Hand-over note, visit to the regional bomb disposal service

They need a remotely driven, tracked robot with an arm and gripper, so that nobody has to walk up to a suspect parcel or car. Each post has a van, a garage and fitters with hand tools. They would take 30 a year.

**Getting there**
- Doors in their buildings go down to 760 mm wide.
- Stowed in the van: no more than 1,550 mm long and 1,700 mm high. The ramp takes 425 kg, with tools aboard.
- At least 2.5 km/h on the level, slopes of 45°, 100 mm clear under the body.
- A towing pull of 3,000 N, to drag objects clear.

**Working**
- Reach 1,650 mm ahead of the tracks and 2,500 mm above the ground.
- Lift 20 kg at full reach and 100 kg close in.
- Grip a parcel 260 mm wide, with 600 N at the jaws.
- Carry three tools and change them with nobody near. Fire at least four disruptors, with no chance of a shot from a single fault.
- The operator must see the jaws, the surroundings and the way ahead and behind.
- Radio control, and optical fibre where radio must stay silent.

**Duty and surroundings**
- Two hours of mixed work on a charge. Their garage chargers are 24 V, and charging is done indoors.
- Rain, mud and puddles 100 mm deep. The arm will be driven into walls and car bodies; that must not break it.

We are a small sheet-metal, welding and machining shop. We have no casting or press tools, and two fitters put each machine together with one hoist.

## Design

I start with the arm, because it sets nearly everything else. To hold 20 kg 1,650 mm ahead of the tracks, the jaws must come about 2 m from the shoulder. I give the arm a little more, 2.14 m at full stretch. The payload alone then gives 20 × 9.81 × 2.14 = 420 N m. I allow 45 kg for the arm itself, with its moment at full stretch near 47 kg m, or 460 N m. Together they load the shoulder with about 880 N m, and I rate its drive at 1,200.

**A long arm in a short van**

Two plain links could do it. Folded back over the hull, though, a plain forearm that takes a parcel off the floor 1,650 mm ahead would poke some 240 mm past the tracks and make the machine about 1,620 mm long, where 1,550 is allowed. So the forearm telescopes. The upper arm is 813 mm, the wrist lies 557 mm from the elbow, the stroke is 390 mm and the jaw tips are 440 mm beyond the wrist. Stowed, the upper arm leans back and the forearm lies level above it, within the length that tracks and mast take up anyway.

The elbow's drive could sit at the elbow. It weighs about 10 kg, which costs 80 N m at the shoulder. I put it in the turret's right cheek instead, opposite the shoulder's drive, and run a roller chain through the upper arm. The chain's 6.2 kg costs 25 N m, and the forearm keeps its attitude while the shoulder moves, which helps an operator on a screen. The elbow's drive also takes its own part of the 880 N m straight to the turret, which leaves the shoulder's drive more in hand. The sprockets have ten teeth and a pitch radius of 41.1 mm, so 650 N m pulls 15.8 kN. That calls for an ANSI 80 Super-H chain, allowed 20.6 kN.

Both joints use a hollow 88:1 cycloidal reducer 156 mm across. The shoulder has a 350 W motor: 1,200 N m at 8°/s is 168 W. The elbow has 250 W for 125 W of work. A slip coupling between each motor and its reducer answers the walls and car bodies. Set to 21 N m, the shoulder's gives 21 × 88 × 0.85 = 1,570 N m at the joint; the elbow's 11.4 N m gives 850, which brings the chain just to its allowable load. When something pushes the arm from outside, the reducers' losses add to the couplings, which then slip at about 2,170 and 1,180 N m. The chain sees 29 kN in such a blow, over its allowable load but far below the 98 kN that break it.

The upper arm is milled from 6061 aluminium, with a screwed cover over the chain. The forearm is a welded box of 5052 sheet. Its telescope tube, 50.8 × 88.9 × 3.2 mm, runs in eight PTFE pads, in two sets 146 mm apart. At full stroke the tube's tail still covers the rear set. Payload and wrist bend it with about 250 N m at the front pads, or 250,000 / 20,000 = 12.5 MPa, so stiffness and play matter more than strength. A Tr16×4 screw moves it. 1,200 N needs about 1.7 N m at 600 rpm, or 107 W from a 150 W motor.

Wrist pitch is a worm drive rated at 180 N m, against 75 N m from 20 kg at the jaws. Roll gives 40 N m, which holds 20 kg 200 mm off centre. Each jaw rides on a parallelogram, so that it stays square to the parcel. The jaw nut pushes with 6,000 N on two cranks of 35 mm: 3,000 × 33.8 / 156 = 650 N at the shut jaws, less some friction, and more as they open. The links swing 75°, which opens the jaws by 2 × 156 × sin 75° = 301 mm.

**Standing still under that arm**

The turret turns on a sealed four-point slewing ring with a 250 W worm drive: 400 N m at 20°/s is 140 W. Its gear is clamped between friction linings, so that a blow on the arm can slip it. With the arm out sideways and 20 kg in the jaws, I estimate 80 kg m tipping outward over the track. The other 330 kg, 0.33 m inside that edge, hold with 109.

That is why I keep two lead-gel batteries, 66 kg low in the hull. Lithium would save weight that the ramp doesn't ask me to save, and take away ballast. It also decides the suspension. With every wheel sprung, the body would dip whenever the arm swings. The outer road wheels are therefore fixed, 633 mm apart, and only the two middle ones on each side trail on sprung bell cranks.

Each track is a bought stainless slat chain with bonded rubber cleats. A 900 W gear motor drives it through an acetal sprocket of 158 mm pitch radius. At 50 rpm that is 3.0 km/h. A 45° slope takes 375 × 9.81 × 0.707 = 2,600 N, or 205 N m per sprocket, and towing takes 237. The drives are rated at 150 and peak at 300, so both are short efforts; how long they may last, the maker must state. The idler hangs well outboard of its plate. I estimate 320 MPa there when the robot backs up at peak torque, hence wear steel for that plate.

The hull is a TIG-welded tub of 5052 sheet: 6.35 mm floor, 7.94 mm sides and a 12.7 mm deck to take the turret's screws. Two filtered vents, one low and one high, are to air the batteries while they charge indoors. IEC 62485-2 asks 28 × 0.05 × 12 × 8 × 0.1 = 13.4 cm² of each on boost charge. Each has 13.8 before its filter mat takes a share, so both must be larger.

At 30 a year, without casting or press tools, nearly everything that we make ourselves is laser-cut and bent, milled or turned. So the shapes are flat plates, simple bends and round parts, with bearing seats cut in milled or turned pieces. Both cheek walls are bored in line after welding. Gears are hobbed. Sintered, moulded and coiled pieces and the circuit boards are made outside, to our drawings. Motors, reducers, bearings, chains, cameras and radio are bought.

**Wires through turning joints**

The shoulder turns 229°. A straight bundle that bears 600° of twist per metre would need 380 mm along the axis, and the turret's covers are only 300 mm apart. At shoulder, elbow and wrist pitch the bundle therefore winds like a clock spring, in a flat cassette round a drum whose tube passes the hollow shaft. Drum and cassette are sintered PA12, alike at all three joints. The turret's wires twist along its axis, the roll joint has a slip ring, and a cable chain follows the mast.

At rest each of the five trigger sockets is shorted and parted from the robot at both poles. A shot needs the arming key, an arming relay and the socket's own relay, the two relays worked by separate processors. The stop button drops the contactor, which cuts motors and firing lines, and the spring brakes fall in.

**Putting it together, and into it again**

The hull is welded, drilled and coated. Then come drives, running gear, electronics and batteries, and the slewing unit is lowered in by hoist. The turret is wired while open. The forearm is joined to the upper arm on the bench, and the pair hangs between the turret's cheeks while both drives are pushed in from outside. The wrist, built on the bench too, follows. Each cable drum goes in before whatever covers it. For service, the magazine slides off after two star knobs are undone, and the battery lid is under it. The arm's slip couplings come out without taking the arm off its bearings.

**Held against the brief**

- 30 a year: the processes suit it; not costed.
- Width: met, 684 mm. Stowed length: met, about 1,380 mm. Height: met, 1,511 mm at the forearm's camera.
- Mass: met at the 375 kg design figure. My sum of parts runs some 10 kg over that, still under 425; to be weighed with tools, eye and hook aboard.
- Speed: met, 3.0 km/h with the arm stowed. Clearance: met, 112 mm.
- 45° slope: torque is enough, but only with the arm laid forward; stowed I rate it at 35°. It needs a friction of 1, so the cleats must bite: the buyer has to say what the slopes are made of, and the rubber be chosen for that. On the way down an arm laid forward works against the robot, so that needs its own tipping sum. To be tested.
- 3,000 N pull: the drives give it briefly. The ground must offer a friction of 0.82. To be tested.
- Reach, at the grip centre: met, 1,829 mm ahead at shoulder height and about 1,710 at floor level; 2,851 mm up.
- 20 kg at full reach: met on torque. Catalogue reducers of this size are rated well below 1,200 N m for continuous duty, so the supplier must release one for slow, brief work.
- 100 kg close in: missed as it stands. A pinch of 617 N is too little for such a weight, so it must hang in a sling, and the arm has no eye for one yet. An eye on the gripper would pull on the thin roll bearings, and the wrist's 180 N m would allow it only 0.18 m of offset. So the eye belongs under the forearm's guide tube, 0.378 m from the elbow. There the load asks 981 × 0.378 = 371 N m of the elbow, or about 500 with the forearm's own weight, against 650. Straight ahead, 0.9 m from the shoulder and with the telescope in, load and arm make 883 + 310 = 1,190 N m, of which the elbow's drive takes those 500. I estimate 115 kg m tipping forward over the front road wheels; the other 330 kg, 0.45 m behind them, hold with 149. Out sideways it is 101 against 109, too close for estimated weights, so the controller must keep the turret facing ahead under such a load. Eye, weld and tube wall have to be worked out for 981 N with the margin of lifting gear, then proof-loaded. The sling needs a hook that the jaws can set, so that nobody walks up to the load. Hooking on from afar is to be tested, and a load with nothing to hook into stays a miss.
- Parcel width: met, 301 mm. Grip: met on a 260 mm parcel, with about 870 N after friction. Nearly shut, the jaws give about 617 N, only 3% to spare, so that is to be tested.
- Tools: six seats, three tools carried. Window breaker and hook should change with nobody near, which is to be tested. The drill can't: its trigger lead has to be plugged into the forearm by hand, so for that tool the target is missed. A third tool without a lead, such as a rake, must take one of the free seats, with the drill as a fourth.
- Firing: met on the number of sockets, with five. The model has a single tool rail, 100 mm long, so mounts for four disruptors and their recoil have to be worked out. Safety from a single fault is missed as it stands: a socket's relay that sticks would fire with another socket's shot, so arming must wait until all five read open; the firing chain is to be proved by fault tests.
- Sight: met, with two pan-tilt heads and cameras at gripper, turret, front and rear.
- Radio and fibre: met, with a radio and a socket for the operator's fibre.
- Two hours: 2.4 kWh nominal, of which gel batteries give some 70% when emptied that fast, so about 0.8 kW on average. What mixed work draws has to be added up, then tested.
- 24 V charging: met on voltage, with two 12 V batteries in series. Charging indoors has to wait for the larger vents. Whether the garage chargers suit gel and keep within the socket's 16 A is a question for the buyer.
- Rain, mud, puddles: the hull's floor is 112 mm up and the low vent's edge 176, but the wheel bearings, centred at 105, dip in. Sealing is to be tested.
- Collisions: shoulder, elbow and wrist slip, by calculation, but the supplier must release the reducers for blows of 2,170 and 1,180 N m. The turret's slip torque has yet to be worked out from its clamping screws. For a push straight along the forearm the need is missed: nothing slips inside it, because the telescope's screw locks itself and has to bear the blow. At full speed that is 375 × 0.83² / 2 = 129 J, or a peak of 2 × 129 / 0.005 = 52 kN if 5 mm gives like a spring, on a screw meant for 1.2. Even from a standstill the tracks can push with 2 × 300 / 0.158 = 3,800 N. So the screw, its bearing and the two M5 screws whose heads keep that bearing in have to be worked out for that push. The controller must hold the tracks to a creep whenever the arm isn't stowed, at a speed worked out from what those parts can take beyond it. Then all this is to be tested.

The arm's supply wires would run an estimated 10 to 14% over their bundled rating if all its motors worked flat out without end. The controller therefore caps the current at 24 A for shoulder and elbow together, 20 A for all that lies beyond the elbow and 7 A for the wrist's share of that. The fuses are set to 25, 21 and 7.5 A. The arm slows by about a fifth when everything works flat out at once.

One more weak spot remains: the cable loops need a cycling trial.

I haven't yet worked the eye and hook, the extra tool, the telescope screw's higher load, the creep speed or the other changes named above into the model that follows, and I won't release it without them.

design.py (build123d, millimetres) builds the pieces and their assembly, and ends with product, the parts list, where each made piece names the folder of its shop programs. Its other words: bodies: what moves as one, the first standing still; joins: how the copies of a body hold; joints: a tree, each at 0 in the pose drawn; flexible: thin and springy; stops: copies that meet at the end of a range; loops: pins that close a linkage; couples: gears, screws, belts and cables; rolls: how it runs on the floor; springs: their two ends; order: each copy with the way it comes from, and how far; show: about six seconds of the product at work; along: threaded on before the wire is fixed; in_place: wound, tied or threaded where it sits; yearly: how many are made in a year; spec: the ratings, loads, sizes and flows of such a product; drives: what moves each axis; tools: tool points with their payload; unit: two parts of one bought reducer or screw; harnesses: wires and cables with their ends, holds and runs, cut to length. Part 1 of 8:

FILE: design.py
"""Tracked bomb disposal robot with a six-axis arm. x is forward, y is to its left, z is up; it stands stowed."""
import functools
import math

from build123d import *


# ---- Stock and threads
T2, T3, T5, T6, T8, T10, T13, T19 = 1.9, 3.04, 4.76, 6.35, 7.94, 9.53, 12.7, 19.05  # plate gauges
GASKET, FOAM_T, LINING, BOARD_T = 1.4, 2, 2, 1.6
TIGHT, ACETAL_TIGHT, PIN_TIGHT = 0.02, 0.1, 0.03  # interference of a bearing ring in metal, of one in acetal, and of a dowel
DIAMOND_D, DIAMOND_LAND, DIAMOND_SHANK, DIAMOND_L = 7.92, 1, 12, 24  # diamond locating pin for holes of 8
PITCH = {3: 0.5, 4: 0.7, 5: 0.8, 6: 1, 8: 1.25, 10: 1.5, 12: 1.75}
TAP_DRILL = {3: 2.5, 4: 3.3, 5: 4.2, 6: 5, 8: 6.8, 10: 8.5, 12: 10.2}
CLEARANCE = {3: 3.4, 4: 4.5, 5: 5.5, 6: 6.6, 8: 9, 10: 11, 12: 13}
CAP, BUTTON, SUNK, HEX = "ISO4762", "ISO7380", "ISO10642", "ISO4017"
HEADS = {  # across, high, key
    CAP: {3: (5.5, 3, 2.5), 4: (7, 4, 3), 5: (8.5, 5, 4), 6: (10, 6, 5), 8: (13, 8, 6), 10: (16, 10, 8), 12: (18, 12, 10)},
    BUTTON: {3: (5.7, 1.65, 2), 4: (7.6, 2.2, 2.5), 5: (9.5, 2.75, 3), 6: (10.5, 3.3, 4), 8: (14, 4.4, 5)},
    SUNK: {3: (6.72, 1.86, 2), 4: (8.96, 2.48, 2.5), 5: (11.2, 3.1, 3), 6: (13.44, 3.72, 4), 8: (17.92, 4.96, 5), 10: (22.4, 6.2, 6)},
    HEX: {10: (16, 6.4, 0), 12: (18, 7.5, 0)},
}
UP, DOWN, FORE, AFT, LEFT, RIGHT = (0, 0, 1), (0, 0, -1), (1, 0, 0), (-1, 0, 0), (0, 1, 0), (0, -1, 0)
SIDES = (-1, 1)  # right, left
CUT, KEEP = Mode.SUBTRACT, Mode.INTERSECT


# ---- Places and patterns
def facing(way, x=0, y=0, z=0):
    """A frame at a point, whose z axis points the given way."""
    return Location(Plane((x, y, z), x_dir=(0, 1, 0) if abs(way[0]) > 1e-6 else (1, 0, 0), z_dir=way))


def outboard(side, x, z, y=0):
    """A frame on a cross axis, whose z counts outward from the middle plane."""
    return facing((0, side, 0), x, side * y, z)


def polar(radius, angle, centre=(0, 0)):
    return centre[0] + radius * math.cos(math.radians(angle)), centre[1] + radius * math.sin(math.radians(angle))


def bolt_circle(d, count, start=0, centre=(0, 0)):
    return [polar(d / 2, start + k * 360 / count, centre) for k in range(count)]


def grid(us, vs):
    return [(u, v) for u in us for v in vs]


def spot(frame, x=0, y=0, z=0):
    """A point of a frame, in the product."""
    return list((frame * Pos(x, y, z)).position)


def aim(frame, way):
    """A direction of a frame, in the product."""
    return [round(v, 6) for v in (frame * Pos(*way)).position - frame.position]


class Screws:
    """Like screws: the points where their heads bear, the way the heads face, and the thickness that they clamp."""

    def __init__(self, standard, d, length, grip, way, points):
        self.standard, self.d, self.length, self.grip = standard, d, length, grip
        self.places = [facing(way, *p) for p in points] if way else points
        self.name = f"{standard} M{d}x{length}"

    def seen_from(self, frame):
        return [frame.inverse() * p for p in self.places]

    def clear(self, frame=Location(), sink=0, past=0):
        """Cuts the clearance holes, with their countersinks or counterbores, in a piece that stands at frame; in a curved wall they run on by past."""
        head, hole = HEADS[self.standard][self.d][0], CLEARANCE[self.d]
        if self.standard == SUNK:
            top = [(0, 0), (head, 0), (hole, (hole - head) / 2)]
        elif sink:
            top = [(0, sink), (math.ceil(head + 0.5), sink), (math.ceil(head + 0.5), 0), (hole, 0)]
        else:
            top = [(0, 0), (hole, 0)]
        holes(self.seen_from(frame), *top, (hole, -self.grip - past), (0, -self.grip - past))

    def tap(self, frame=Location(), through=0, beyond=2):
        """Cuts the tapped holes: blind, drilled so many pitches beyond the tap's tip, or through a wall of that thickness."""
        d, core, end = self.d, TAP_DRILL[self.d], -self.length - 2 * PITCH[self.d]
        floor = end - beyond * PITCH[d]
        rest = [(d, -self.grip - through), (0, -self.grip - through)] if through else [(d, end), (core, end), (core, floor), (0, floor - 0.3 * core)]
        holes(self.seen_from(frame), (0, -self.grip), (d, -self.grip), *rest)

    def threads(self, frame=Location(), through=0):
        """The same holes, as a bought unit lists them."""
        end = self.grip + through if through else self.length + 2 * PITCH[self.d]
        return [thread(self.d, spot(p, z=-self.grip), spot(p, z=-end)) for p in self.seen_from(frame)]


def thread(d, start, end, pitch=None, male=False):
    return {"male": male, "d": d, "pitch": pitch or PITCH[d], "from": list(start), "to": list(end)}


# ---- Hull
HULL_Y, HULL_REAR, NOSE_X, FLOOR_Z, DECK_Z = 208, -562, 520, 112, 400
HULL_IN, FLOOR_TOP, DECK_UNDER = HULL_Y - T8, FLOOR_Z + T6, DECK_Z - T13
HULL_BEND, FLOOR_SEAM, DECK_FRONT = 10, 340, 447
NOSE = [(432, FLOOR_Z), (NOSE_X, 192), (NOSE_X, 319), (452, DECK_Z)]
HATCH_Y, LID_Y, DECK_SCREW_Y = 178, 204, 190
BATTERY_HATCH, TURRET_HATCH, FRONT_HATCH = (-540, -42), (9, 312), (352, 428)
BATTERY_LID, FRONT_LID = (-558, -28), (342, 458)
HATCH_R, GASKET_W, LID_HOOK = 20, 7, 5
LID_BAR_X = (BATTERY_HATCH[1] + LID_HOOK - T19, FRONT_HATCH[1] + LID_HOOK - T19, FRONT_HATCH[0] + LID_HOOK + 2)
BULKHEAD_X = (-24, 324)
EYE_X, EYE_Z, EYE_T = 549, 254, T19
LID_TOP, FRONT_LID_TOP = DECK_Z + GASKET + T3, DECK_Z + GASKET + T2
BLOCK_X, BLOCK_TOP = 356, 430
BASE_SCREWS = Screws(SUNK, 8, 30, T19, UP, [(x, y, DECK_Z + T19) for x, y in grid((10, 85, 230, 305), (-DECK_SCREW_Y, DECK_SCREW_Y)) + grid([322], (-140, -80, 80, 140))])  # all outside the turntable
BLOCK_HOLES = [(-7.5, 0), (7.5, 0)]
BLOCK_SCREWS = Screws(BUTTON, 6, 40, BLOCK_TOP - DECK_Z, UP, [(BLOCK_X + x, s * DECK_SCREW_Y, BLOCK_TOP) for s in SIDES for x, _ in BLOCK_HOLES])
LID_SCREWS = Screws(BUTTON, 6, 16, LID_TOP - DECK_Z, UP, [(x, s * (DECK_SCREW_Y + 2), LID_TOP) for x in (-436, -290) for s in SIDES])
BUTTON_NECK, BUTTON_HEAD, BUTTON_TOP, MAGAZINE_SLIDE = 11, 18, LID_TOP + 9.5, 12  # the magazine's rear edge slides under two buttons
MAGAZINE_SCREWS = Screws(BUTTON, 6, 25, BUTTON_TOP - DECK_Z, UP, [(-548, s * (DECK_SCREW_Y + 2), BUTTON_TOP) for s in SIDES])

# ---- Running gear. Sizes along a cross axis count outward from the middle plane.
TRACK_Y, TRACK_W, LINKS = 285, 114.3, 76  # slat-band chain to ISO 4348, pitch 38.1
KNUCKLE_D, KNUCKLE_W, SLAT_T, SLAT_L, HORN_D, HORN_H, CLEAT_H = 13, 76, 3, 35.5, 7, 26, 11
SLAT_IN = KNUCKLE_D / 2 - SLAT_T  # from the pitch line to the face that the wheels run on
WHEEL_D, ROLLER_D, WHEEL_W, CAP_D, ROLLER_CAP_D, CAP_T, CAP_LIP = 182, 100, 106, 92, 38, 18, 3
CAP_BEAD, CAP_SLIT, CAP_SLITS, ROLLER_CAP_SLITS = 0.3, 6, 12, 6
WHEEL_IN, WHEEL_OUT = TRACK_Y - WHEEL_W / 2, TRACK_Y + WHEEL_W / 2
WHEEL_Z = CLEAT_H + SLAT_T + WHEEL_D / 2
FIXED_X, SPRUNG_X = (-243, 390), (-36, 186)
SPROCKET, SPROCKET_R, SPROCKET_TEETH, SPROCKET_W = (-488, 178), 158, 52, 54
SPROCKET_OUT, SPROCKET_RIM = TRACK_Y + SPROCKET_W / 2, 282
TOOTH_TIP, TOOTH_FLANK, TOOTH_PLAY = 2, 15, 0.9  # above the pitch line; the flanks' lean; a knuckle's play along the pitch line
IDLER, ROLLER = (541.5, 257), (-70, 293.2)
HUB_D, HUB_FLANGE_D, HUB_SPIGOT, HUB_FACE, DRIVE_FACE = 175, 246, 166, 342, 328
DRIVE_PILOT, DRIVE_SEAT = 114, HULL_Y + T19
DRIVE_SCREWS = Screws(CAP, 8, 20, 10, UP, [(*p, DRIVE_SEAT + 10) for p in bolt_circle(138, 8, 22.5)])
HUB_SCREWS = Screws(CAP, 6, 16, 8, UP, [(*p, DRIVE_FACE + 8) for p in bolt_circle(80, 12, 15)])
SPROCKET_BOLTS = Screws(HEX, 10, 80, SPROCKET_W + 10, UP, [(*p, SPROCKET_OUT + 10) for p in bolt_circle(212, 3, 76)])
RAIL, RAIL_Z, RAIL_OUT = (-400, 432), (158, 202), HULL_Y + T8
AXLE_FOOT = RAIL_OUT + T13
BEARING_IN, AXLE_END, AXLE_FOOT_D = AXLE_FOOT + 5, AXLE_FOOT + 85, 40
CRANK_ARM, CRANK_TOP, CRANK_ANCHOR, CRANK_GAP = (-97, -56), (-54, 100), (-182, 30), 0.5
PIVOTS = [(x - CRANK_ARM[0], WHEEL_Z - CRANK_ARM[1]) for x in SPRUNG_X]
ANCHORS = [(x + CRANK_ANCHOR[0], z + CRANK_ANCHOR[1]) for x, z in PIVOTS]
CRANK_TOPS = [(x + CRANK_TOP[0], z + CRANK_TOP[1]) for x, z in PIVOTS]
CRANK_WAY, STOP_R, STOP_D, STOP_HOLE = math.degrees(math.atan2(CRANK_ARM[1], CRANK_ARM[0])), 60, 12, 21
CRANK_SWING = 4 * math.degrees(math.asin((STOP_HOLE - STOP_D) / 4 / STOP_R))
CRANK_BORE, PIVOT_TOP, STOP_SEAT = 24, AXLE_FOOT + CRANK_GAP + 3, STOP_D - PIN_TIGHT
JOURNAL_D, BUSH_D, PIVOT_BOSS_D, PIVOT_BOSS_IN, PIVOT_SEAL_W = 28, 32, 44, 178, 3.3  # each crank's pivot runs in a long bush inside the hull
PIVOT_GROOVE_D, PIVOT_COLLAR, PIVOT_NOSE_D, PIVOT_FLANK_D, PIVOT_LEAD_ANGLE = 26.6, 2.3, 26.8, 27, 20  # the O-ring climbs a ramp to ISO 3601-2 at the nose, and another behind the groove
STOP_PINS = [polar(STOP_R, CRANK_WAY - CRANK_SWING / 2, p) for p in PIVOTS]
SPRING_Y, SPRING_D, SPRING_WIRE, STUD_NECK = 256, 20, 4, 10
STUD_END = SPRING_Y + 2.4
SPRING_L = math.dist(CRANK_TOP, CRANK_ANCHOR) + STUD_NECK + SPRING_WIRE
SPRING_WAY = tuple(Vector(CRANK_TOP[0] - CRANK_ANCHOR[0], 0, CRANK_TOP[1] - CRANK_ANCHOR[1]).normalized())
FIXED_HOLES = [(-21, 68), (21, 68)]
FIXED_SCREWS = Screws(SUNK, 10, 30, T13, UP, [(*p, AXLE_FOOT) for p in FIXED_HOLES])
IDLER_PAD, IDLER_PLATE_X, IDLER_HALF, TENSION_TRAVEL, TAKE_UP = HULL_Y + T5, (317, 588), 50, 6, 14  # the slots are long enough to take a link out
LINER_T, GUIDE_NECK, GUIDE_NECKS, GUIDE_NUT = 0.5, 19.8, [(-68, 0), (0, 0)], (-84, 32, -35, 35)
IDLER_HOLES = grid(range(329, 434, 26), (IDLER[1] - 38, IDLER[1] + 38))
IDLER_SCREWS = Screws(BUTTON, 8, 20, T8, None, [outboard(s, x, z, IDLER_PAD + T8) for s in SIDES for x, z in IDLER_HOLES])
CARRIER_X, ROD_Y, ROD_DZ, TENSION_L = 617, 190, 42, 39
SPRING_SEAT_T = 25.4
SPRING_SEAT_X = NOSE_X + SPRING_SEAT_T
RODS = [(s * ROD_Y, IDLER[1] + k * ROD_DZ) for s in SIDES for k in SIDES]
TENSION_BOLTS = Screws(HEX, 10, 90, 0, FORE, [(CARRIER_X, *p) for p in RODS])
PIVOT_BOLTS = Screws(HEX, 12, 25, 3.5, None, [outboard(s, *p, PIVOT_TOP) for s in SIDES for p in PIVOTS])
WHEEL_SPRINGS = [facing(SPRING_WAY, x, s * SPRING_Y, z) * Pos(0, 0, -(STUD_NECK + SPRING_WIRE) / 2) * Rot(0, 0, 90) for s in SIDES for x, z in ANCHORS]
ANCHOR_SCREWS = Screws(CAP, 6, 55, STUD_END + 1.6 - RAIL_OUT, None, [outboard(s, *p, STUD_END + 1.6) for s in SIDES for p in ANCHORS])
CRANK_SCREWS = Screws(CAP, 6, 40, STUD_END + 1.6 - AXLE_FOOT - CRANK_GAP, None, [outboard(s, *p, STUD_END + 1.6) for s in SIDES for p in CRANK_TOPS])
# In steel the axle screws are tightened to 110 N m, or 52 kN: an axle's foot stays down to 285 N m, or 5 kN on its wheel, and slips at 7.8 kN.
AXLE_SCREW = Screws(CAP, 12, 100, 87.5, UP, [(0, 0, AXLE_END + 2.5)])
IDLER_SCREW = Screws(CAP, 12, 110, 87.5 + T8, UP, [(0, 0, AXLE_END + 2.5)])
GUIDE_SCREW = Screws(SUNK, 10, 20, T8, UP, [(*GUIDE_NECKS[0], AXLE_FOOT)])
DRIVES = [outboard(s, *SPROCKET) for s in SIDES]
FIXED = [outboard(s, x, WHEEL_Z) * Rot(0, 0, 90 + 90 * s) for s in SIDES for x in FIXED_X]
SPRUNG = [outboard(s, x, WHEEL_Z, CRANK_GAP) for s in SIDES for x in SPRUNG_X]
IDLERS = [outboard(s, *IDLER, LINER_T) for s in SIDES]
ROLLERS = [outboard(s, *ROLLER) for s in SIDES]
WHEELS = FIXED + SPRUNG + IDLERS


def loop_round(wheels, count):
    """Evenly spaced points on a taut loop round circles (u, v, radius) that are listed anticlockwise; the first is where it leaves the first circle."""
    following = wheels[1:] + wheels[:1]
    normals = [math.degrees(math.atan2(b[1] - a[1], b[0] - a[0]) - math.acos((a[2] - b[2]) / math.dist(a[:2], b[:2]))) for a, b in zip(wheels, following)]
    edges = []
    for a, b, meets, leaves in zip(wheels, following, normals, normals[1:] + normals[:1]):
        wrap = (leaves - meets) % 360
        edges += [Edge.make_line(polar(a[2], meets, a), polar(b[2], meets, b)), Edge.make_three_point_arc(*(polar(b[2], meets + wrap * k / 2, b) for k in range(3)))]
    step, points, run = sum(e.length for e in edges) / count, [], 0
    for edge in edges:
        while len(points) < count and len(points) * step < run + edge.length:
            points.append(tuple(edge @ ((len(points) * step - run) / edge.length))[:2])
        run += edge.length
    return points


TRACK_PINS = loop_round([(*SPROCKET, SPROCKET_R), *[(x, WHEEL_Z, WHEEL_D / 2 - SLAT_IN) for x in FIXED_X], (*IDLER, WHEEL_D / 2 - SLAT_IN), (*ROLLER, ROLLER_D / 2 - SLAT_IN)], LINKS)
TOOTH_PHASE = math.degrees(math.atan2(TRACK_PINS[0][1] - SPROCKET[1], TRACK_PINS[0][0] - SPROCKET[0]))
SPROCKETS = [DRIVES[0], DRIVES[1] * Rot(0, 0, -2 * TOOTH_PHASE)]


def slat_place(a, b):
    """The frame of the slat between two hinge pins: on its running face, z outward. Over a wheel it lies on the rim."""
    middle, way = (Vector(*a) + Vector(*b)) / 2, (Vector(*b) - Vector(*a)).normalized()
    out, lift = Vector(way.Y, -way.X), SLAT_IN
    for x, z, r in [*[(x, WHEEL_Z, WHEEL_D / 2) for x in FIXED_X], (*IDLER, WHEEL_D / 2), (*ROLLER, ROLLER_D / 2)]:
        to_wheel = Vector(x, z) - middle
        beside = max(abs(to_wheel.dot(way)) - SLAT_L / 2, 0)
        if beside < r:
            lift = max(lift, to_wheel.dot(out) + math.sqrt(r * r - beside * beside))
    middle += out * lift
    return Location(Plane((middle.X, 0, middle.Y), x_dir=(way.X, 0, way.Y), z_dir=(out.X, 0, out.Y)))


SLATS = [slat_place(a, b) for a, b in zip(TRACK_PINS, TRACK_PINS[1:] + TRACK_PINS[:1])]

# ---- Supply and electronics in the hull
BATTERY, BATTERY_X, CUSHION_T = (330, 171, 214), -232, 2
BATTERY_Z = FLOOR_TOP + T3
BATTERY_TOP, POLE_X, POLE_Y = BATTERY_Z + BATTERY[2], 135, 45
BATTERIES = [Pos(BATTERY_X, s * BATTERY[1] / 2, BATTERY_Z) * Rot(0, 0, 90 - 90 * s) for s in SIDES]
BEARER_W = 25.4
BEARER_X = (*[BATTERY_X + s * ((BATTERY[0] + BEARER_W) / 2 + CUSHION_T) for s in SIDES], 28, 288)
CUSHIONS = [facing((s, 0, 0), BATTERY_X + s * BATTERY[0] / 2, k * BATTERY[1] / 2, FLOOR_TOP + 7) for s, k in grid(SIDES, SIDES)] + [outboard(s, BATTERY_X, FLOOR_TOP + 22, BATTERY[1]) for s in SIDES]
TRAY_X, TRAY_Y, TRAY_Z = (16, 300), 172, FLOOR_TOP + T13 + T5
TRAY_SCREWS = Screws(BUTTON, 6, 14, T5, UP, [(x, y, TRAY_Z) for x, y in grid(BEARER_X[2:], (-162, 162))])
AMPLIFIER, AMPLIFIER_FOOT = (120, 120, 30), 3
AMPLIFIER_SCREWS = Screws(CAP, 4, 8, AMPLIFIER_FOOT, UP, [(x, y, AMPLIFIER_FOOT) for x, y in grid((-45, 45), (-66, 66))])
HULL_AMPLIFIERS = [Pos(100, s * 84, TRAY_Z) for s in SIDES]
CONTACTOR, FUSE_BOX, CONTROL_BOARD = Pos(255, -128, TRAY_Z), Pos(250, -40, TRAY_Z), Pos(250, 85, TRAY_Z + 6)
FOOT_SCREWS = Screws(CAP, 4, 8, 3.5, UP, [(x, 0, 3.5) for x in (-36, 36)])
CONTROL_SIZE = (80, 120)
CONTROL_SCREWS = Screws(CAP, 3, 12, 6 + BOARD_T, UP, [(x, y, BOARD_T) for x, y in grid((-35, 35), (-55, 55))])
MAIN_FUSE, CHARGE_FUSE = (Pos(BATTERY_X + x, 0, BATTERY_TOP + T5) for x in (-60, 50))
REAR_HOLES = {"isolator": (22.5, -40, 290), "stop": (22.5, 130, 340), "charge": (22.5, 40, 290), "camera": (22.5, 40, 350), "mast": (20.5, -88, 350), "vent": (50.5, -22, 354), "inlet": (50.5, 0, 205)}  # d, y, z
REAR = {name: facing(AFT, HULL_REAR, y, z) for name, (_, y, z) in REAR_HOLES.items()}

# ---- Turret
TURRET_X, BASE_X, BASE_Y = 150, (-3, 335), 205
BASE_TOP = DECK_Z + T19
TABLE_D, TABLE_UNDER = 352, BASE_TOP + 1.5
TABLE_TOP = TABLE_UNDER + T13
TURRET = Pos(TURRET_X, 0, 0)
RING_D, RACE_D, RING_BORE, RING_UNDER, RACE_UNDER, SPACER_D = 274, 200, 130, DECK_Z - 26, DECK_Z - 40, 206  # slewing ring
SLEW_LEAD, SLEW_LEAD_ANGLE = 4, 14  # lead-in for the O-ring, at the angle of a stock dovetail cutter
RING_SCREWS = Screws(CAP, 10, 40, 26, DOWN, [(*p, RING_UNDER) for p in bolt_circle(250, 12, 0)])
RING_DOWEL_TURN = 105
RING_DOWELS, POST_SPIGOT = bolt_circle(250, 2, RING_DOWEL_TURN), (14, 3)  # a round and a diamond pin centre the ring; spigots set the gears' centre distance
TABLE_SCREWS = Screws(CAP, 10, 50, TABLE_TOP - DECK_Z, UP, [(*p, TABLE_TOP) for p in bolt_circle(170, 8, 22.5)])
BACKLASH = 0.06  # of each gear, in modules
SLEW_MODULE, SLEW_TEETH, SLEW_FACE = 3, (18, 72), 20
SLEW_GEAR_Z = RACE_UNDER - LINING - SLEW_FACE
SLEW_RING_Z, SLEW_SEAT = SLEW_GEAR_Z - LINING - 10, 172
SLEW_CLUTCH_SCREWS = Screws(CAP, 6, 50, RACE_UNDER - SLEW_RING_Z + 3, DOWN, [(*p, SLEW_RING_Z - 3) for p in bolt_circle(151, 8)])
SLEW_PLATE_Z, SLEW_KEY = 320, (6, 12.8)
SLEW_PINION_Z = SLEW_GEAR_Z - SLEW_PLATE_Z - 1
SLEW_DRIVE = Pos(*polar(SLEW_MODULE * sum(SLEW_TEETH) / 2, 45, (TURRET_X, 0)), SLEW_PLATE_Z)
SLEW_PINION = SLEW_DRIVE * Rot(0, 0, 45 + 180 / SLEW_TEETH[0])
SLEW_POSTS = [(298, 40), (298, 165), (190, 165)]
SLEW_DRIVE_SCREWS = Screws(SUNK, 8, 20, T10, UP, [(*p, 0) for p in bolt_circle(76, 4)])
POST_SCREWS = Screws(SUNK, 8, 35, T19, UP, [(*p, BASE_TOP) for p in SLEW_POSTS])
SLEW_PLATE_SCREWS = Screws(CAP, 8, 25, T10, DOWN, [(*p, SLEW_PLATE_Z - T10) for p in SLEW_POSTS])
SENSOR_SCREWS = Screws(CAP, 3, 10, 5, UP, [(8, s * 11, 5) for s in SIDES])
SLEW_SENSOR = TURRET * Rot(0, 0, 8) * Pos(102.5, 0, SLEW_PLATE_Z)

SHOULDER, CHEEK_R, TURRET_REAR, TURRET_FRONT, SLOT_Y, TURRET_Y = (335, 710), 90, -55, 268, 50, 150
WALL_Y, COVER_Y, CHIN_Z, SADDLE_Z = SLOT_Y + T13, TURRET_Y - T3, SHOULDER[1] - CHEEK_R, 629
CHEEK_BEND, ROOF_SLOPE, ROOF_L, HAUNCH = 15, 5, 320, 30
ROOF = Pos(SHOULDER[0], 0, SHOULDER[1]) * Rot(0, -ROOF_SLOPE, 0) * Pos(0, 0, CHEEK_R)  # where the roof leaves the cheek's round and falls to the rear
EAVES = spot(ROOF, -ROOF_L)[::2]
HAUNCH_Z = EAVES[1] - (EAVES[0] - TURRET_REAR) / math.tan(math.radians(HAUNCH))
CHEEK = [(TURRET_FRONT, CHIN_Z), (SHOULDER[0] + CHEEK_R, CHIN_Z, CHEEK_R), (*spot(ROOF, CHEEK_R * math.tan(math.radians(45 + ROOF_SLOPE / 2)))[::2], CHEEK_R), (*EAVES, CHEEK_BEND + T10),
         (TURRET_REAR, HAUNCH_Z, CHEEK_BEND + T10), (TURRET_REAR, TABLE_TOP)]
CHEEK_HOLES = [*[spot(ROOF, x, 0, -T10 / 2)[::2] for x in (-300, -150, 0)], polar(CHEEK_R - T10 / 2, 0, SHOULDER), *grid([TURRET_FRONT - T10 / 2], (445, 535)), *grid([TURRET_REAR + T10 / 2], (445, 535, 632))]
CHEEK_SCREWS = Screws(BUTTON, 5, 12, T3, None, [outboard(s, *p, TURRET_Y) for s in SIDES for p in CHEEK_HOLES])
SADDLE_SCREWS = Screws(BUTTON, 4, 10, T3, UP, [(x, y, SADDLE_Z + T3) for x, y in grid((TURRET_REAR + T10 / 2, TURRET_FRONT - T10 / 2), (-30, 30))])
CHEEKS = [outboard(s, *SHOULDER) for s in SIDES]  # the right one holds the elbow's drive, the left one the shoulder's
ARM_DRIVES = [cheek * Rot(0, 0, -7 * s) for s, cheek in zip(SIDES, CHEEKS)][::-1]  # shoulder, elbow; their motors dip toward the rear
REDUCER_D, REDUCER_PILOT, REDUCER_FACE, REDUCER_BACK, REDUCER_RATIO, SHAFT_FLANGE_D, SHAFT_FLANGE_Y = 156, 132, 64, 132, 88, 122, 52
REDUCER_SCREWS = Screws(CAP, 6, 80, REDUCER_BACK - WALL_Y, UP, [(*p, REDUCER_BACK) for p in bolt_circle(144, 12, 15) if p[0] > -60])
REDUCER_DOWELS = bolt_circle(144, 6, 30)  # at 1560 N m, without the screws' friction, each bears 50 MPa on the wall
FLANGE_HOLES = bolt_circle(104, 16)
FLANGE_DOWELS = FLANGE_HOLES[::4]
FLANGE_PIN = FLANGE_DOWELS[0]  # the pilot centres a shaft, and a diamond pin in one of the reducer's pin holes clocks it
FLANGE_SCREWS = Screws(CAP, 8, 25, REDUCER_FACE - SHAFT_FLANGE_Y, DOWN, [(*p, SHAFT_FLANGE_Y) for p in FLANGE_HOLES if p not in FLANGE_DOWELS])  # 25 kN each: 2340 N m by friction alone
# Each overload clutch is a slip coupling in a shut housing, between the braked gear motor and the reducer, which can be driven backward.
REDUCER_INPUT = facing(AFT, 0, 0, 100)
INPUTS = [drive * REDUCER_INPUT for drive in ARM_DRIVES]
REDUCER_NECK_D, REDUCER_NECK, CLUTCH_HOUSING_D, CLUTCH_HOUSING, COUPLING_D, COUPLING, KEY_W, KEY_TOP = 50, 90, 62, (79, 132), 45, (91, 124), 4, 7.5
CLUTCH_HOUSING_SCREWS = Screws(BUTTON, 4, 12, (CLUTCH_HOUSING_D - REDUCER_NECK_D) / 2, None, [Rot(0, 0, 45 + 90 * k) * facing(FORE, CLUTCH_HOUSING_D / 2, 0, REDUCER_NECK - 5) for k in range(4)])
ARM_MOTOR_SCREWS = Screws(SUNK, 5, 16, 6, UP, [(*p, 0) for p in bolt_circle(37, 4)])
ARM_MOTOR_SEAT = Pos(0, 0, CLUTCH_HOUSING[1] - ARM_MOTOR_SCREWS.grip) * Rot(180, 0, 0)
SHOULDER_SENSOR = outboard(-1, *SHOULDER, -SLOT_Y) * Rot(0, 0, 200) * Pos(68.5, 0, 0)
SHOULDER_SENSOR_HOLE = polar(112, 210, SHOULDER)
ARM_AMPLIFIER = facing(LEFT, 28, WALL_Y, 545)
FRONT_CAMERA = facing(FORE, TURRET_FRONT, 0, 510)
TURRET_BAR_Z = 590

BOX_X, BOX_Z, BOX_Y, BOX_FLOOR = (-5, 183), (444, 733), -215, 6
BOX_LID_SCREWS = Screws(BUTTON, 4, 10, T3, RIGHT, [(x, BOX_Y, z) for x, z in grid((BOX_X[0] + 6, BOX_X[1] - 6), (BOX_Z[0] + 6, sum(BOX_Z) / 2, BOX_Z[1] - 6))])
BOX_SCREWS = Screws(BUTTON, 5, 8, T3, LEFT, [(x, -COVER_Y, z) for x, z in grid((16, 162), (468, 600, 712))])
BOX_PORT = (125, 620)
SPEAKER = facing(RIGHT, 46, BOX_Y, 676)
SPEAKER_SCREWS = Screws(BUTTON, 4, 8, T3, UP, [(*p, 0) for p in grid((-33, 33), (-33, 33))])
RADIO = facing(RIGHT, 89, -TURRET_Y - BOX_FLOOR, 530)
AERIALS = [Pos(110, -185, BOX_Z[1]), Pos(310, -208, 640)]
AERIAL_PORT = facing(FORE, BOX_X[1], -180, 622)
GUARD_Z = (634, 680)
GUARD_SCREWS = Screws(BUTTON, 8, 16, T5 + T3, RIGHT, [(x, -TURRET_Y - T5, 662) for x in (222, 380)])
REAR_BOX_X, REAR_BOX_Y, REAR_BOX_Z = -150, 62, (490, 604)
REAR_BOX_SCREWS = Screws(CAP, 5, 20, T10, FORE, [(TURRET_REAR + T10, y, z) for y, z in grid((-34, 34), (REAR_BOX_Z[0] + 6, REAR_BOX_Z[1] - 6))])
LOOP_FOOT, LOOP_HEAD = facing(LEFT, -120, REAR_BOX_Y, 568), Pos(TURRET_REAR, 100, HAUNCH_Z) * Rot(0, HAUNCH - 90, 0) * Pos(85, 0, 0)
LOOP_CURVE = Bezier(*map(tuple, (spot(LOOP_FOOT, z=18), spot(LOOP_FOOT, z=165), (-305, 125, 635), spot(LOOP_HEAD, z=228), spot(LOOP_HEAD, z=18))))
FIBRE_PORTS = [facing(AFT, BOX_X[0], -180, 494), *[outboard(s, -112, 520, REAR_BOX_Y) for s in SIDES]]  # the left one takes the operator's fibre
SMALL_CAMERA_D, SMALL_CAMERA_L, SMALL_CAMERA_FLAT, SMALL_CAMERA_CHEEK, GLAND_D = 54, 100, 26, 22, 10
SMALL_CAMERA_HOLES = [(x, 0) for x in (9, 25)]
CAMERA_DIP, ROOF_CAMERA_Y = 21, -102
TURRET_CAMERA = ROOF * Pos(-266, ROOF_CAMERA_Y, 50) * Rot(0, ROOF_SLOPE - CAMERA_DIP, 0) * Rot(0, 0, 180)
TURRET_CAMERA_SCREWS = Screws(SUNK, 4, 8, T3, DOWN, [(*p, -SMALL_CAMERA_FLAT - T3) for p in SMALL_CAMERA_HOLES])
CAMERA_FOOT_SCREWS = Screws(CAP, 5, 12, T3, UP, [(-190, ROOF_CAMERA_Y + s * 11, T3) for s in SIDES])
ROOF_PLUG = ROOF * Pos(-114, ROOF_CAMERA_Y, 0)

# ---- Upper arm. In its frame the shoulder is the origin and the elbow lies toward -x.
# The chain is ANSI 80 Super-H, which may carry 20.6 kN and breaks at 98: the elbow's rated 650 N m pull 15.8 kN, and its clutch slips at 20.6.
CHAIN_PITCH, CHAIN_SPAN, CHAIN_TEETH, CHAIN_Y, CHAIN_ROLLER = 25.4, 32, 10, -16.5, 15.88
CHAIN_INSIDE, CHAIN_W, CHAIN_H, CHAIN_TOOTH_W, CHAIN_ROOM, STRIP_T, ELBOW_NUT_Y = 15.88, 36.6, 24.1, 15, 55.5, 2, -17
CHAIN_R = CHAIN_PITCH / 2 / math.sin(math.pi / CHAIN_TEETH)
ARM_L, ARM_D, ARM_LEAN, ARM_WALL = CHAIN_SPAN * CHAIN_PITCH, 136, 21.5, 5
ARM_FRONT, ARM_BACK, ARM_FLOOR, SHOULDER_BOSS, ELBOW_BOSS = -37, 39, 33, 12, 3
SHOULDER_HEX, SPROCKET_HEX, ARM_BUSH_D = 58, 32, 55
SPROCKET_JOURNAL, SPROCKET_GROOVE, SPROCKET_END = 44.94, (45.1, 47), SLOT_Y - 0.6
CHAIN_HUB_D = 52  # clears the chain's plates, to ISO 606
UPPER_ARM = Pos(SHOULDER[0], 0, SHOULDER[1]) * Rot(0, ARM_LEAN, 0)
ELBOW = polar(ARM_L, 180 - ARM_LEAN, SHOULDER)
ARM_SCREW_R, ARM_SCREW_X = 59.5, [ARM_L * (k / 10 - 1) for k in range(11)]
ARM_COVER_SCREWS = Screws(SUNK, 4, 12, T5, RIGHT, [(x, ARM_FRONT - T5, z) for x, z in grid(ARM_SCREW_X, (-ARM_SCREW_R, ARM_SCREW_R)) + [(-ARM_L - ARM_SCREW_R, 0), (ARM_SCREW_R, 0)]])
SHOE_X, SHOE_TRAVEL = sum(ARM_SCREW_X[7:9]) / 2, 22
TENSIONER_SCREWS = Screws(CAP, 6, 20, 14, RIGHT, [(SHOE_X + x, ARM_FLOOR - 14, 6) for x in (-18, 0, 18)])
ELBOW_AXIS = outboard(1, *ELBOW) * Rot(0, 0, ARM_LEAN)
ELBOW_SENSOR = outboard(1, 55.5 - ARM_L, 0, ARM_BACK)
CONDUIT_Y, CONDUIT_D = 12, 6.35
CLIP_SCREWS = Screws(BUTTON, 4, 6, 1.5, UP, [(x, CONDUIT_Y - 10, ARM_D / 2 + 1.5) for x in (ARM_SCREW_X[0] + 12, *ARM_SCREW_X[2:9:2], ARM_SCREW_X[9])])

# ---- Forearm. Its frame has the elbow as origin.
FOREARM = Pos(ELBOW[0], 0, ELBOW[1])
GUIDE_W, GUIDE_H, GUIDE_X, TUBE_W, TUBE_H, TUBE_WALL, TUBE_X, TUBE_Z, STROKE = 76.2, 114.3, (264, 445), 50.8, 88.9, 3.175, (-125, 503), 8, 390
FOREARM_Y = 52
FOREARM_IN = FOREARM_Y + T8
FOREARM_OUT, TUBE_Y = FOREARM_IN + GUIDE_W, FOREARM_IN + GUIDE_W / 2
FOREARM_REAR, FOREARM_FRONT, FOREARM_TOP, NECK_TOP, FOREARM_BOTTOM = -282, 298, 190, TUBE_Z + GUIDE_H / 2 + T5, TUBE_Z - GUIDE_H / 2 - T5
SLOPE_TOP, SLOPE_ANGLE, FOREARM_BEND = 72, 60, 6
SLOPE_FOOT = SLOPE_TOP + (FOREARM_TOP - NECK_TOP) / math.tan(math.radians(SLOPE_ANGLE))
FOREARM_ROOF = [(FOREARM_FRONT, NECK_TOP), (SLOPE_FOOT, NECK_TOP), (SLOPE_TOP, FOREARM_TOP), (FOREARM_REAR + T5, FOREARM_TOP)]
FOREARM_KEEL = [(FOREARM_REAR, FOREARM_TOP), (FOREARM_REAR, 64), (-211, FOREARM_BOTTOM), (FOREARM_FRONT, FOREARM_BOTTOM)]
ELBOW_SCREWS = Screws(SUNK, 8, 20, 12, DOWN, [(*p, FOREARM_Y - 12) for p in bolt_circle(82, 8, 22.5)])
ELBOW_DOWELS = bolt_circle(82, 4)  # they carry the elbow's torque, with 65 MPa on the wall at 850 N m
FOREARM_POSTS = [(-266, 174), (-30, 174), (62, 174), (-266, 68), (-204, -38), (100, 88)]
FOREARM_SCREWS = Screws(BUTTON, 4, 10, T3, LEFT, [(x, FOREARM_OUT + T3, z) for x, z in FOREARM_POSTS + grid([286], (TUBE_Z - 40, TUBE_Z + 40))])
PAD_T, PAD_L, PEG_D, PEGS = (GUIDE_W - TUBE_W) / 2 - T5 - 0.1, 30, 9, [(0, -12), (0, 12)]  # each set of pads is skimmed to its tubes, for 0.2 of play
PADS = [facing(way, x, TUBE_Y + way[1] * GUIDE_W / 2, TUBE_Z + way[2] * GUIDE_H / 2) for x in (283, 429) for way in (UP, DOWN, LEFT, RIGHT)]
SPUR_MODULE, SPUR_FACE, LEAD_TEETH, LEAD, LEAD_Z, BRACKET_X = 1.5, 12, 38, 4, 26, -180
LEAD_NUT_L = 30
LEAD_END = BRACKET_X - TUBE_X[0] - LEAD_NUT_L - STROKE  # where the nut meets the collar that is pinned on the screw's end
LEAD_AXIS = FOREARM * facing(AFT, BRACKET_X, TUBE_Y, LEAD_Z)
LEAD_DRIVE = FOREARM * facing(AFT, BRACKET_X, TUBE_Y, LEAD_Z + SPUR_MODULE * LEAD_TEETH)
LEAD_DRIVE_SCREWS = Screws(SUNK, 5, 25, T19, UP, [(*p, 0) for p in bolt_circle(44, 4, 45)])
LEAD_BEARING_SCREWS = Screws(BUTTON, 5, 8, 0, UP, [(s * 19.5, 0, 0) for s in SIDES])
LEAD_SENSOR = LEAD_AXIS * Rot(0, 0, 90) * Pos(18.5, 0, 0)
LEAD_NUT = FOREARM * facing(AFT, TUBE_X[0], TUBE_Y, LEAD_Z)
LEAD_NUT_SCREWS = Screws(CAP, 5, 20, 8, UP, [(*p, 8) for p in bolt_circle(38, 4, 45)])
PLUG_SCREWS = Screws(SUNK, 5, 12, TUBE_WALL, None, [facing((0, s, 0), TUBE_X[0] + 10, TUBE_Y + s * TUBE_W / 2, 0) for s in SIDES] + [facing(DOWN, TUBE_X[0] + 10, TUBE_Y - 10, TUBE_Z - TUBE_H / 2)])
TUBE_SCREW = Screws(BUTTON, 3, 6, 0, RIGHT, [(TUBE_X[1] - 9, TUBE_Y - TUBE_W / 2, TUBE_Z + 37)])  # shuts the hole that vents the tube for welding
TUBE_PORT, BLOCK_PORT = (TUBE_Y + 9, -19), (TUBE_Y + 15.5, -16)  # where the wires enter and leave the tube
THRUST_SEAT, PITCH_SEAT = 32 - TIGHT, 55 - TIGHT
COLLAR_T, CLUTCH_BORE, COLLAR_PIN_Z, COLLAR_PIN_SEAT = 10, 12.1, 5.5, 4 - PIN_TIGHT  # the small clutch: pinned collar, lining, gear, lining, washer, disc spring, nut
CLUTCH_GEAR_Z = COLLAR_T + LINING
CLUTCH_WASHER_Z = CLUTCH_GEAR_Z + SPUR_FACE + LINING
LEAD_STOP = LEAD_AXIS * Pos(0, 0, LEAD_END - COLLAR_T)
AXIS_BOARD = (100, 64)
AXIS_BOARD_SCREWS = Screws(CAP, 3, 10, 4 + BOARD_T, UP, [(x, y, BOARD_T) for x, y in grid((-46, 46), (-28, 28))])
FOREARM_BOARD = FOREARM * facing(LEFT, -205, FOREARM_IN + T5, 150)
FIRING_BOARD = FOREARM_BOARD * Pos(AXIS_BOARD[0] + 8, 0, 0)
SOCKET_PANEL = Pos((SLOPE_TOP + SLOPE_FOOT) / 2, TUBE_Y, (FOREARM_TOP + NECK_TOP) / 2) * Rot(0, SLOPE_ANGLE, 0)
PANEL = FOREARM * SOCKET_PANEL
PANEL_SCREWS = Screws(BUTTON, 3, 6, T2, UP, [(*p, T2) for p in grid((-56, 56), (-31, 31))])
TRIGGER_SOCKETS, TOOL_SOCKET = [(-42, -2), (-18, -17), (-18, 15), (4, -17), (34, -20)], (26, 9)
ARMING_SWITCH = FOREARM * facing(AFT, FOREARM_REAR, TUBE_Y + 8, 100)  # on the rear wall, away from a disruptor's muzzle
HEAD_X, HEAD_Y, HEAD_FOOT_H, CLAMP_H, NECK_L = -123, TUBE_Y + 7, 30, 26, 54  # the head passes beside the upper arm
FOREARM_CLAMP = FOREARM * Pos(HEAD_X, HEAD_Y, FOREARM_TOP + HEAD_FOOT_H)
CLAMP_HOLES = grid((-24, 24), (-24, 24))
HEAD_FOOT_SCREWS = Screws(CAP, 5, 55, HEAD_FOOT_H + CLAMP_H - 6, UP, [(*p, CLAMP_H - 6) for p in CLAMP_HOLES])
TOOL_KNOB = FOREARM * Pos(194, TUBE_Y, NECK_TOP)
TOOL_RAIL_SCREWS = Screws(CAP, 4, 12, T8, UP, [(x, TUBE_Y, TUBE_Z + GUIDE_H / 2 + T8) for x in (362, 384)])

# ---- Wrist
WORM_Z, WORM_CENTRES, WORM_D, WORM_WHEEL_D, WORM_RATIO = 12, 57.5, 30, 95, 36  # module 2.5
PITCH_AT, WRIST_DIP = (557, WORM_Z - WORM_CENTRES), 18
WRIST_BLOCK_X, WRIST_BLOCK_Z, WRIST_FLOOR = 611, (-100, 56), FOREARM_Y + 29  # a plain block round the worm wheel
PITCH_DRIVE = FOREARM * facing(FORE, TUBE_X[1] + 8, TUBE_Y, WORM_Z)
WORM_WALL, NEEDLE_W, NEEDLE_SEAT = 7, 12, 21.97  # the worm's near end runs in a needle bearing HK 1612, which keeps the tooth force off the gear motor's shaft
PITCH_DRIVE_SCREWS = Screws(CAP, 4, 25, 8 + WORM_WALL, UP, [(*p, WORM_WALL) for p in bolt_circle(32, 4, 45)])
WORM_BEARING_Z, WORM_SEAT, WORM_CAP_D, WORM_CAP_Z = 76, 35 - TIGHT, 58, WRIST_BLOCK_X - TUBE_X[1] - 8
WORM_NUT_Z = WORM_BEARING_Z + 15.9
WORM_CAP_SCREWS = Screws(SUNK, 4, 12, 5, UP, [(*p, WORM_CAP_Z) for p in bolt_circle(46, 4, 45)])
WRIST_COVER_SCREWS = Screws(BUTTON, 4, 10, T3, LEFT, [(x, FOREARM_OUT + T3, z) for x, z in grid((TUBE_X[1] + 8, WRIST_BLOCK_X - 8), (WRIST_BLOCK_Z[0] + 8, WRIST_BLOCK_Z[1] - 5))])
BARREL_Y, BARREL_D, RIDGE_D, BARREL_FLAT, BARREL_SKIN = -4, 108, 54, 42, 1.52
BARREL_REAR, BARREL_SEAM, BARREL_BACK, GEAR_FLOOR, BARREL_NOSE, NOSE_D = -212, -68, -88, -50, 72, 86
WRIST = FOREARM * Pos(PITCH_AT[0], BARREL_Y, PITCH_AT[1]) * Rot(0, WRIST_DIP, 0)
PITCH_AXIS = WRIST * facing(LEFT, 0, -BARREL_Y, 0)
PITCH_FLANGE, PITCH_HEX, PITCH_CLUTCH_D = BARREL_Y + BARREL_FLAT, 27, 64
PITCH_SCREWS = Screws(SUNK, 6, 20, 10, UP, [(*p, PITCH_FLANGE + 10) for p in bolt_circle(52, 6, 30)])
PITCH_SENSOR = FOREARM * outboard(-1, *PITCH_AT, -FOREARM_Y) * Rot(0, 0, 90) * Pos(37.5, 0, 0)
# The wrist's two clutches run in their gears' grease: bronze on steel with a friction of 0.1, each gear between two cones that sit on a hexagon.
# Pitch: 7.8 kN of spring give 234 N m. Roll: 2.6 kN give 27 N m at the pinion, and 52 at the gripper.
CONE_ANGLE, PITCH_CONE_L, ROLL_CONE_D, ROLL_CONE_L, ROLL_HEX, ROLL_SPRING_H = 12, 8, 23, 5.5, 10, 2.85
WHEEL_Y, WORM_WHEEL_W = WRIST_FLOOR + 8, 18
PITCH_SPRING_Y = 2 * WHEEL_Y + WORM_WHEEL_W - WRIST_FLOOR
ROLL_TEETH = (22, 42)
RIDGE_Z = SPUR_MODULE * sum(ROLL_TEETH) / 2
ROLL_AXIS = facing(FORE)
ROLL_DRIVE = WRIST * facing(FORE, BARREL_BACK, 0, RIDGE_Z)
ROLL_CLUTCH = ROLL_DRIVE * Pos(0, 0, 0.5)
ROLL_DRIVE_SCREWS = Screws(SUNK, 4, 12, T5, UP, [(*p, 0) for p in bolt_circle(32, 4, 45)])
ROLL_GEAR_X = BARREL_BACK + 1.5 + CLUTCH_GEAR_Z
ROLL_GEAR_SCREWS = Screws(CAP, 4, 20, SPUR_FACE - 2, DOWN, [(*p, ROLL_GEAR_X) for p in bolt_circle(24, 6)])
ROLL_SENSOR = facing(AFT, GEAR_FLOOR) * Rot(0, 0, 90) * Pos(24.5, 0, 0)

MOTOR_PLATE_SCREWS = Screws(CAP, 4, 14, T5, AFT, [(BARREL_BACK - T5, *p) for p in ((-32, 32), (32, 32), (-44, -6), (44, 10))])
SLIP_RING = facing(AFT, BARREL_BACK - T5)
SLIP_RING_SCREWS = Screws(CAP, 3, 6, 2, UP, [(*p, 2) for p in bolt_circle(34, 3, 30)])
SHELF_Z = -36
WRIST_BOARD = Pos(-156, 0, SHELF_Z + T5 + 4)
WRIST_WAY = [(33.5, 0), (38, -19)]  # where the wires pass the spindle and the gear
FLANK = math.degrees(math.acos((BARREL_D - RIDGE_D) / 2 / RIDGE_Z))
BARREL_SCREWS = Screws(BUTTON, 3, 6, BARREL_SKIN, None, [Rot(s * turn, 0, 0) * Pos(BARREL_SEAM - 8, s * up, BARREL_D / 2) for s in SIDES for turn, up in ((FLANK, 28), (135, 0))])

# ---- Cable loops. At shoulder, elbow and wrist pitch the bundle lies still in a drum's tube, and winds like a clock spring between that drum and a cassette
# Their frames stand on the cassette's seat, with z to the left. A cassette bulges toward its x, and the flat on a drum's tube faces its x.
CASSETTE_D, CASSETTE_BULGE, CASSETTE_H, CASSETTE_WALL, CASSETTE_SKIN, CASSETTE_GAP = 94, 25, 11, 1.5, 1.2, 0.5
COIL_Z = (CASSETTE_GAP + CASSETTE_SKIN, CASSETTE_H - CASSETTE_SKIN)
DRUM_HUB_D, DRUM_CURL_R, DRUM_TUBE_D, DRUM_BORE, DRUM_L, DRUM_FLAT, DRUM_KEY_L, DRUM_PLAY = 44, 9.5, 14.4, 10, 100.5, 3.5, 14, 0.2
PORT_TURN, PORT_W, PORT_L, PORT_TIE, HUB_TIE_TURN, TIE_W = 20, 8, 28, 32, 45, 4
CASSETTE_PORT = Pos(CASSETTE_BULGE, 0, 0) * Rot(0, 0, PORT_TURN) * Pos(CASSETTE_D / 2, 0, 0)  # the bundle leaves along its -y
CASSETTE_EARS, CASSETTE_EAR_D = grid([57.5], (-42, 42)), 8
CASSETTE_SCREWS = Screws(CAP, 3, 10, 6, UP, [(*p, 6) for p in CASSETTE_EARS])
PITCH_SHAFT_END = PITCH_SPRING_Y + 10.5
PITCH_COIL_Y = PITCH_SHAFT_END - CASSETTE_GAP
SHOULDER_CASSETTE = Pos(0, 0, REDUCER_BACK) * Rot(0, 0, 180)  # on the reducer's back, where its input leaves room between the screws
CASSETTES = [ARM_DRIVES[0] * SHOULDER_CASSETTE, FOREARM * outboard(1, 0, 0, FOREARM_IN) * Rot(0, 0, -45), FOREARM * outboard(1, *PITCH_AT, PITCH_COIL_Y) * Rot(0, 0, -90)]
SHOULDER_KEY = Rot(0, 0, -135)
DRUMS = [UPPER_ARM * outboard(1, 0, 0, REDUCER_BACK) * SHOULDER_KEY, UPPER_ARM * outboard(1, -ARM_L, 0, FOREARM_IN), PITCH_AXIS * Pos(0, 0, PITCH_COIL_Y) * Rot(0, 0, 180)]
SHOULDER_WEB = (REDUCER_BACK - DRUM_L, REDUCER_BACK - DRUM_L + DRUM_KEY_L)

# ---- Gripper: each jaw on a parallelogram, whose outer link is cranked
FLANGE_X, LINK_PIVOT, STRAP_PIVOT, LINK_L, LINK_SWING, JAW_TIP = 85, (124, 48), (168, 14), 156, 75, 440
CRANK_L, CRANK_LAG = 35, 15  # 6000 N on the nut press the shut jaws together with 650 N, less 5% of friction, and with more as they open
LINK_HALF, FORK_HALF, CHEEK_IN, CHEEK_OUT = 2 * T8, T8, 2 * T8 + 0.3, 26
PIN_SEAT, PIN_EYE, JAW_NUT, JAW_LEAD, JAW_FLANGE_T, CRANK_BLOCK = 8 - PIN_TIGHT, 8.03, (-19, 23), 2, 8, (14, 11.5)
CRANK_PIN = polar(CRANK_L, -90 - CRANK_LAG)
NUT_X, NUT_STROKE = LINK_PIVOT[0] + CRANK_PIN[0], polar(CRANK_L, LINK_SWING - 90 - CRANK_LAG)[0] - CRANK_PIN[0]
STRAP_TIE, STRAP_TIE_D = 50, 8
JAW_PAD, VEE_X, VEE_HALF, VEE_ANGLE = (17, 42, 3), 383, 21, 16  # rubber facings, and a vee that centres a pipe
JAW_FACE, VEE_DEPTH = JAW_PAD[2] + 0.05, VEE_HALF * math.tan(math.radians(VEE_ANGLE))
JAW_PADS = [facing(RIGHT, x, JAW_FACE) for x in (350, 413.5, 431)] + [Pos(VEE_X, JAW_FACE + VEE_DEPTH) * Rot(0, 0, -s * VEE_ANGLE) * facing(RIGHT, s * 12) for s in SIDES]
FINGERS = [WRIST * Rot(180, 0, 0), WRIST]
JAW_DRIVE_SCREWS = Screws(SUNK, 5, 20, JAW_FLANGE_T, FORE, [(FLANGE_X + JAW_FLANGE_T, *p) for p in grid((-26, 26), (-8, 8))])
GRIP_CHEEK_SCREWS = Screws(CAP, 6, 20, 9, FORE, [(FLANGE_X + 9, s * 15, 32) for s in SIDES])
GRIP_CAMERA = Pos(172, 0, CHEEK_OUT + SMALL_CAMERA_FLAT)
GRIP_CAMERA_SCREWS = Screws(SUNK, 4, 14, CHEEK_OUT - CHEEK_IN, DOWN, [(*p, CHEEK_IN - CHEEK_OUT - SMALL_CAMERA_FLAT) for p in SMALL_CAMERA_HOLES])

# ---- Camera mast
MAST_AT, MAST_W, MAST_INNER_W, MAST_Z, MAST_INNER_Z, MAST_STROKE = (-660, -193), 63.5, 50.8, (270, 1012), (610, 1060), 300
MAST = Pos(*MAST_AT)
MAST_SCREWS = Screws(CAP, 8, 25, T10, AFT, [(HULL_REAR - T10, y, z) for y, z in grid((-186, -130), (290, 368))])
MAST_FOOT_TOP = 340
MAST_FOOT_SCREWS = Screws(BUTTON, 6, 14, TUBE_WALL, RIGHT, [(x, -MAST_W / 2, z) for x, z in grid((-12, 12), (295, 325))])
MAST_BASE_SCREW = Screws(CAP, 8, 80, MAST_FOOT_TOP - MAST_Z[0], DOWN, [(0, 0, MAST_Z[0])])
MAST_CAP_TOP = MAST_INNER_Z[1] + T10
MAST_ROD_SCREW = Screws(SUNK, 6, 20, T10, UP, [(0, 0, MAST_CAP_TOP)])
MAST_CLAMP = MAST * Pos(0, 0, MAST_CAP_TOP)
MAST_CLAMP_SCREWS = Screws(CAP, 5, 25, CLAMP_H - 6, UP, [(*p, CLAMP_H - 6) for p in CLAMP_HOLES])
MAST_SOCKET = MAST * facing(RIGHT, -6, -MAST_INNER_W / 2, 1038)
CABLE_CHAIN_X, CABLE_CHAIN_Y, CABLE_CHAIN_Z = -56, (-34, 46), (505, 800, 1048)  # behind the mast; moving and fixed run; bend, fixed end, moving end
CABLE_CHAIN_SCREWS = Screws(BUTTON, 4, 12, 4, AFT, [(CABLE_CHAIN_X + 10, y, z - T13 / 2) for y, z in zip(CABLE_CHAIN_Y, CABLE_CHAIN_Z[:0:-1])])

# ---- Pan-tilt heads. A head's origin is the middle of its yoke's underside; a camera looks along its x.
YOKE_W, YOKE_IN, YOKE_OUT, YOKE_BASE_H, TILT_Z, SPIGOT_D, NECK_D = 62, 48, 64, 38, 132, 36, 57
CAMERA_D, CAMERA_BORE, CAMERA_X, CAMERA_FLAT, LAMP_D = 90, 64, (-60, 78), 38, 40
HEAD_DIPS = (52, 90)
NECK_GROMMET_Z = -68
CLAMPS = [MAST_CLAMP, FOREARM_CLAMP]
YOKES = [clamp * Pos(0, 0, CLAMP_H + NECK_L) for clamp in CLAMPS]
CAMERAS = [yoke * Pos(0, 0, TILT_Z) * Rot(0, dip, 0) for yoke, dip in zip(YOKES, HEAD_DIPS)]
SERVO_D, SERVO_OUT = 44, YOKE_IN - CAMERA_FLAT
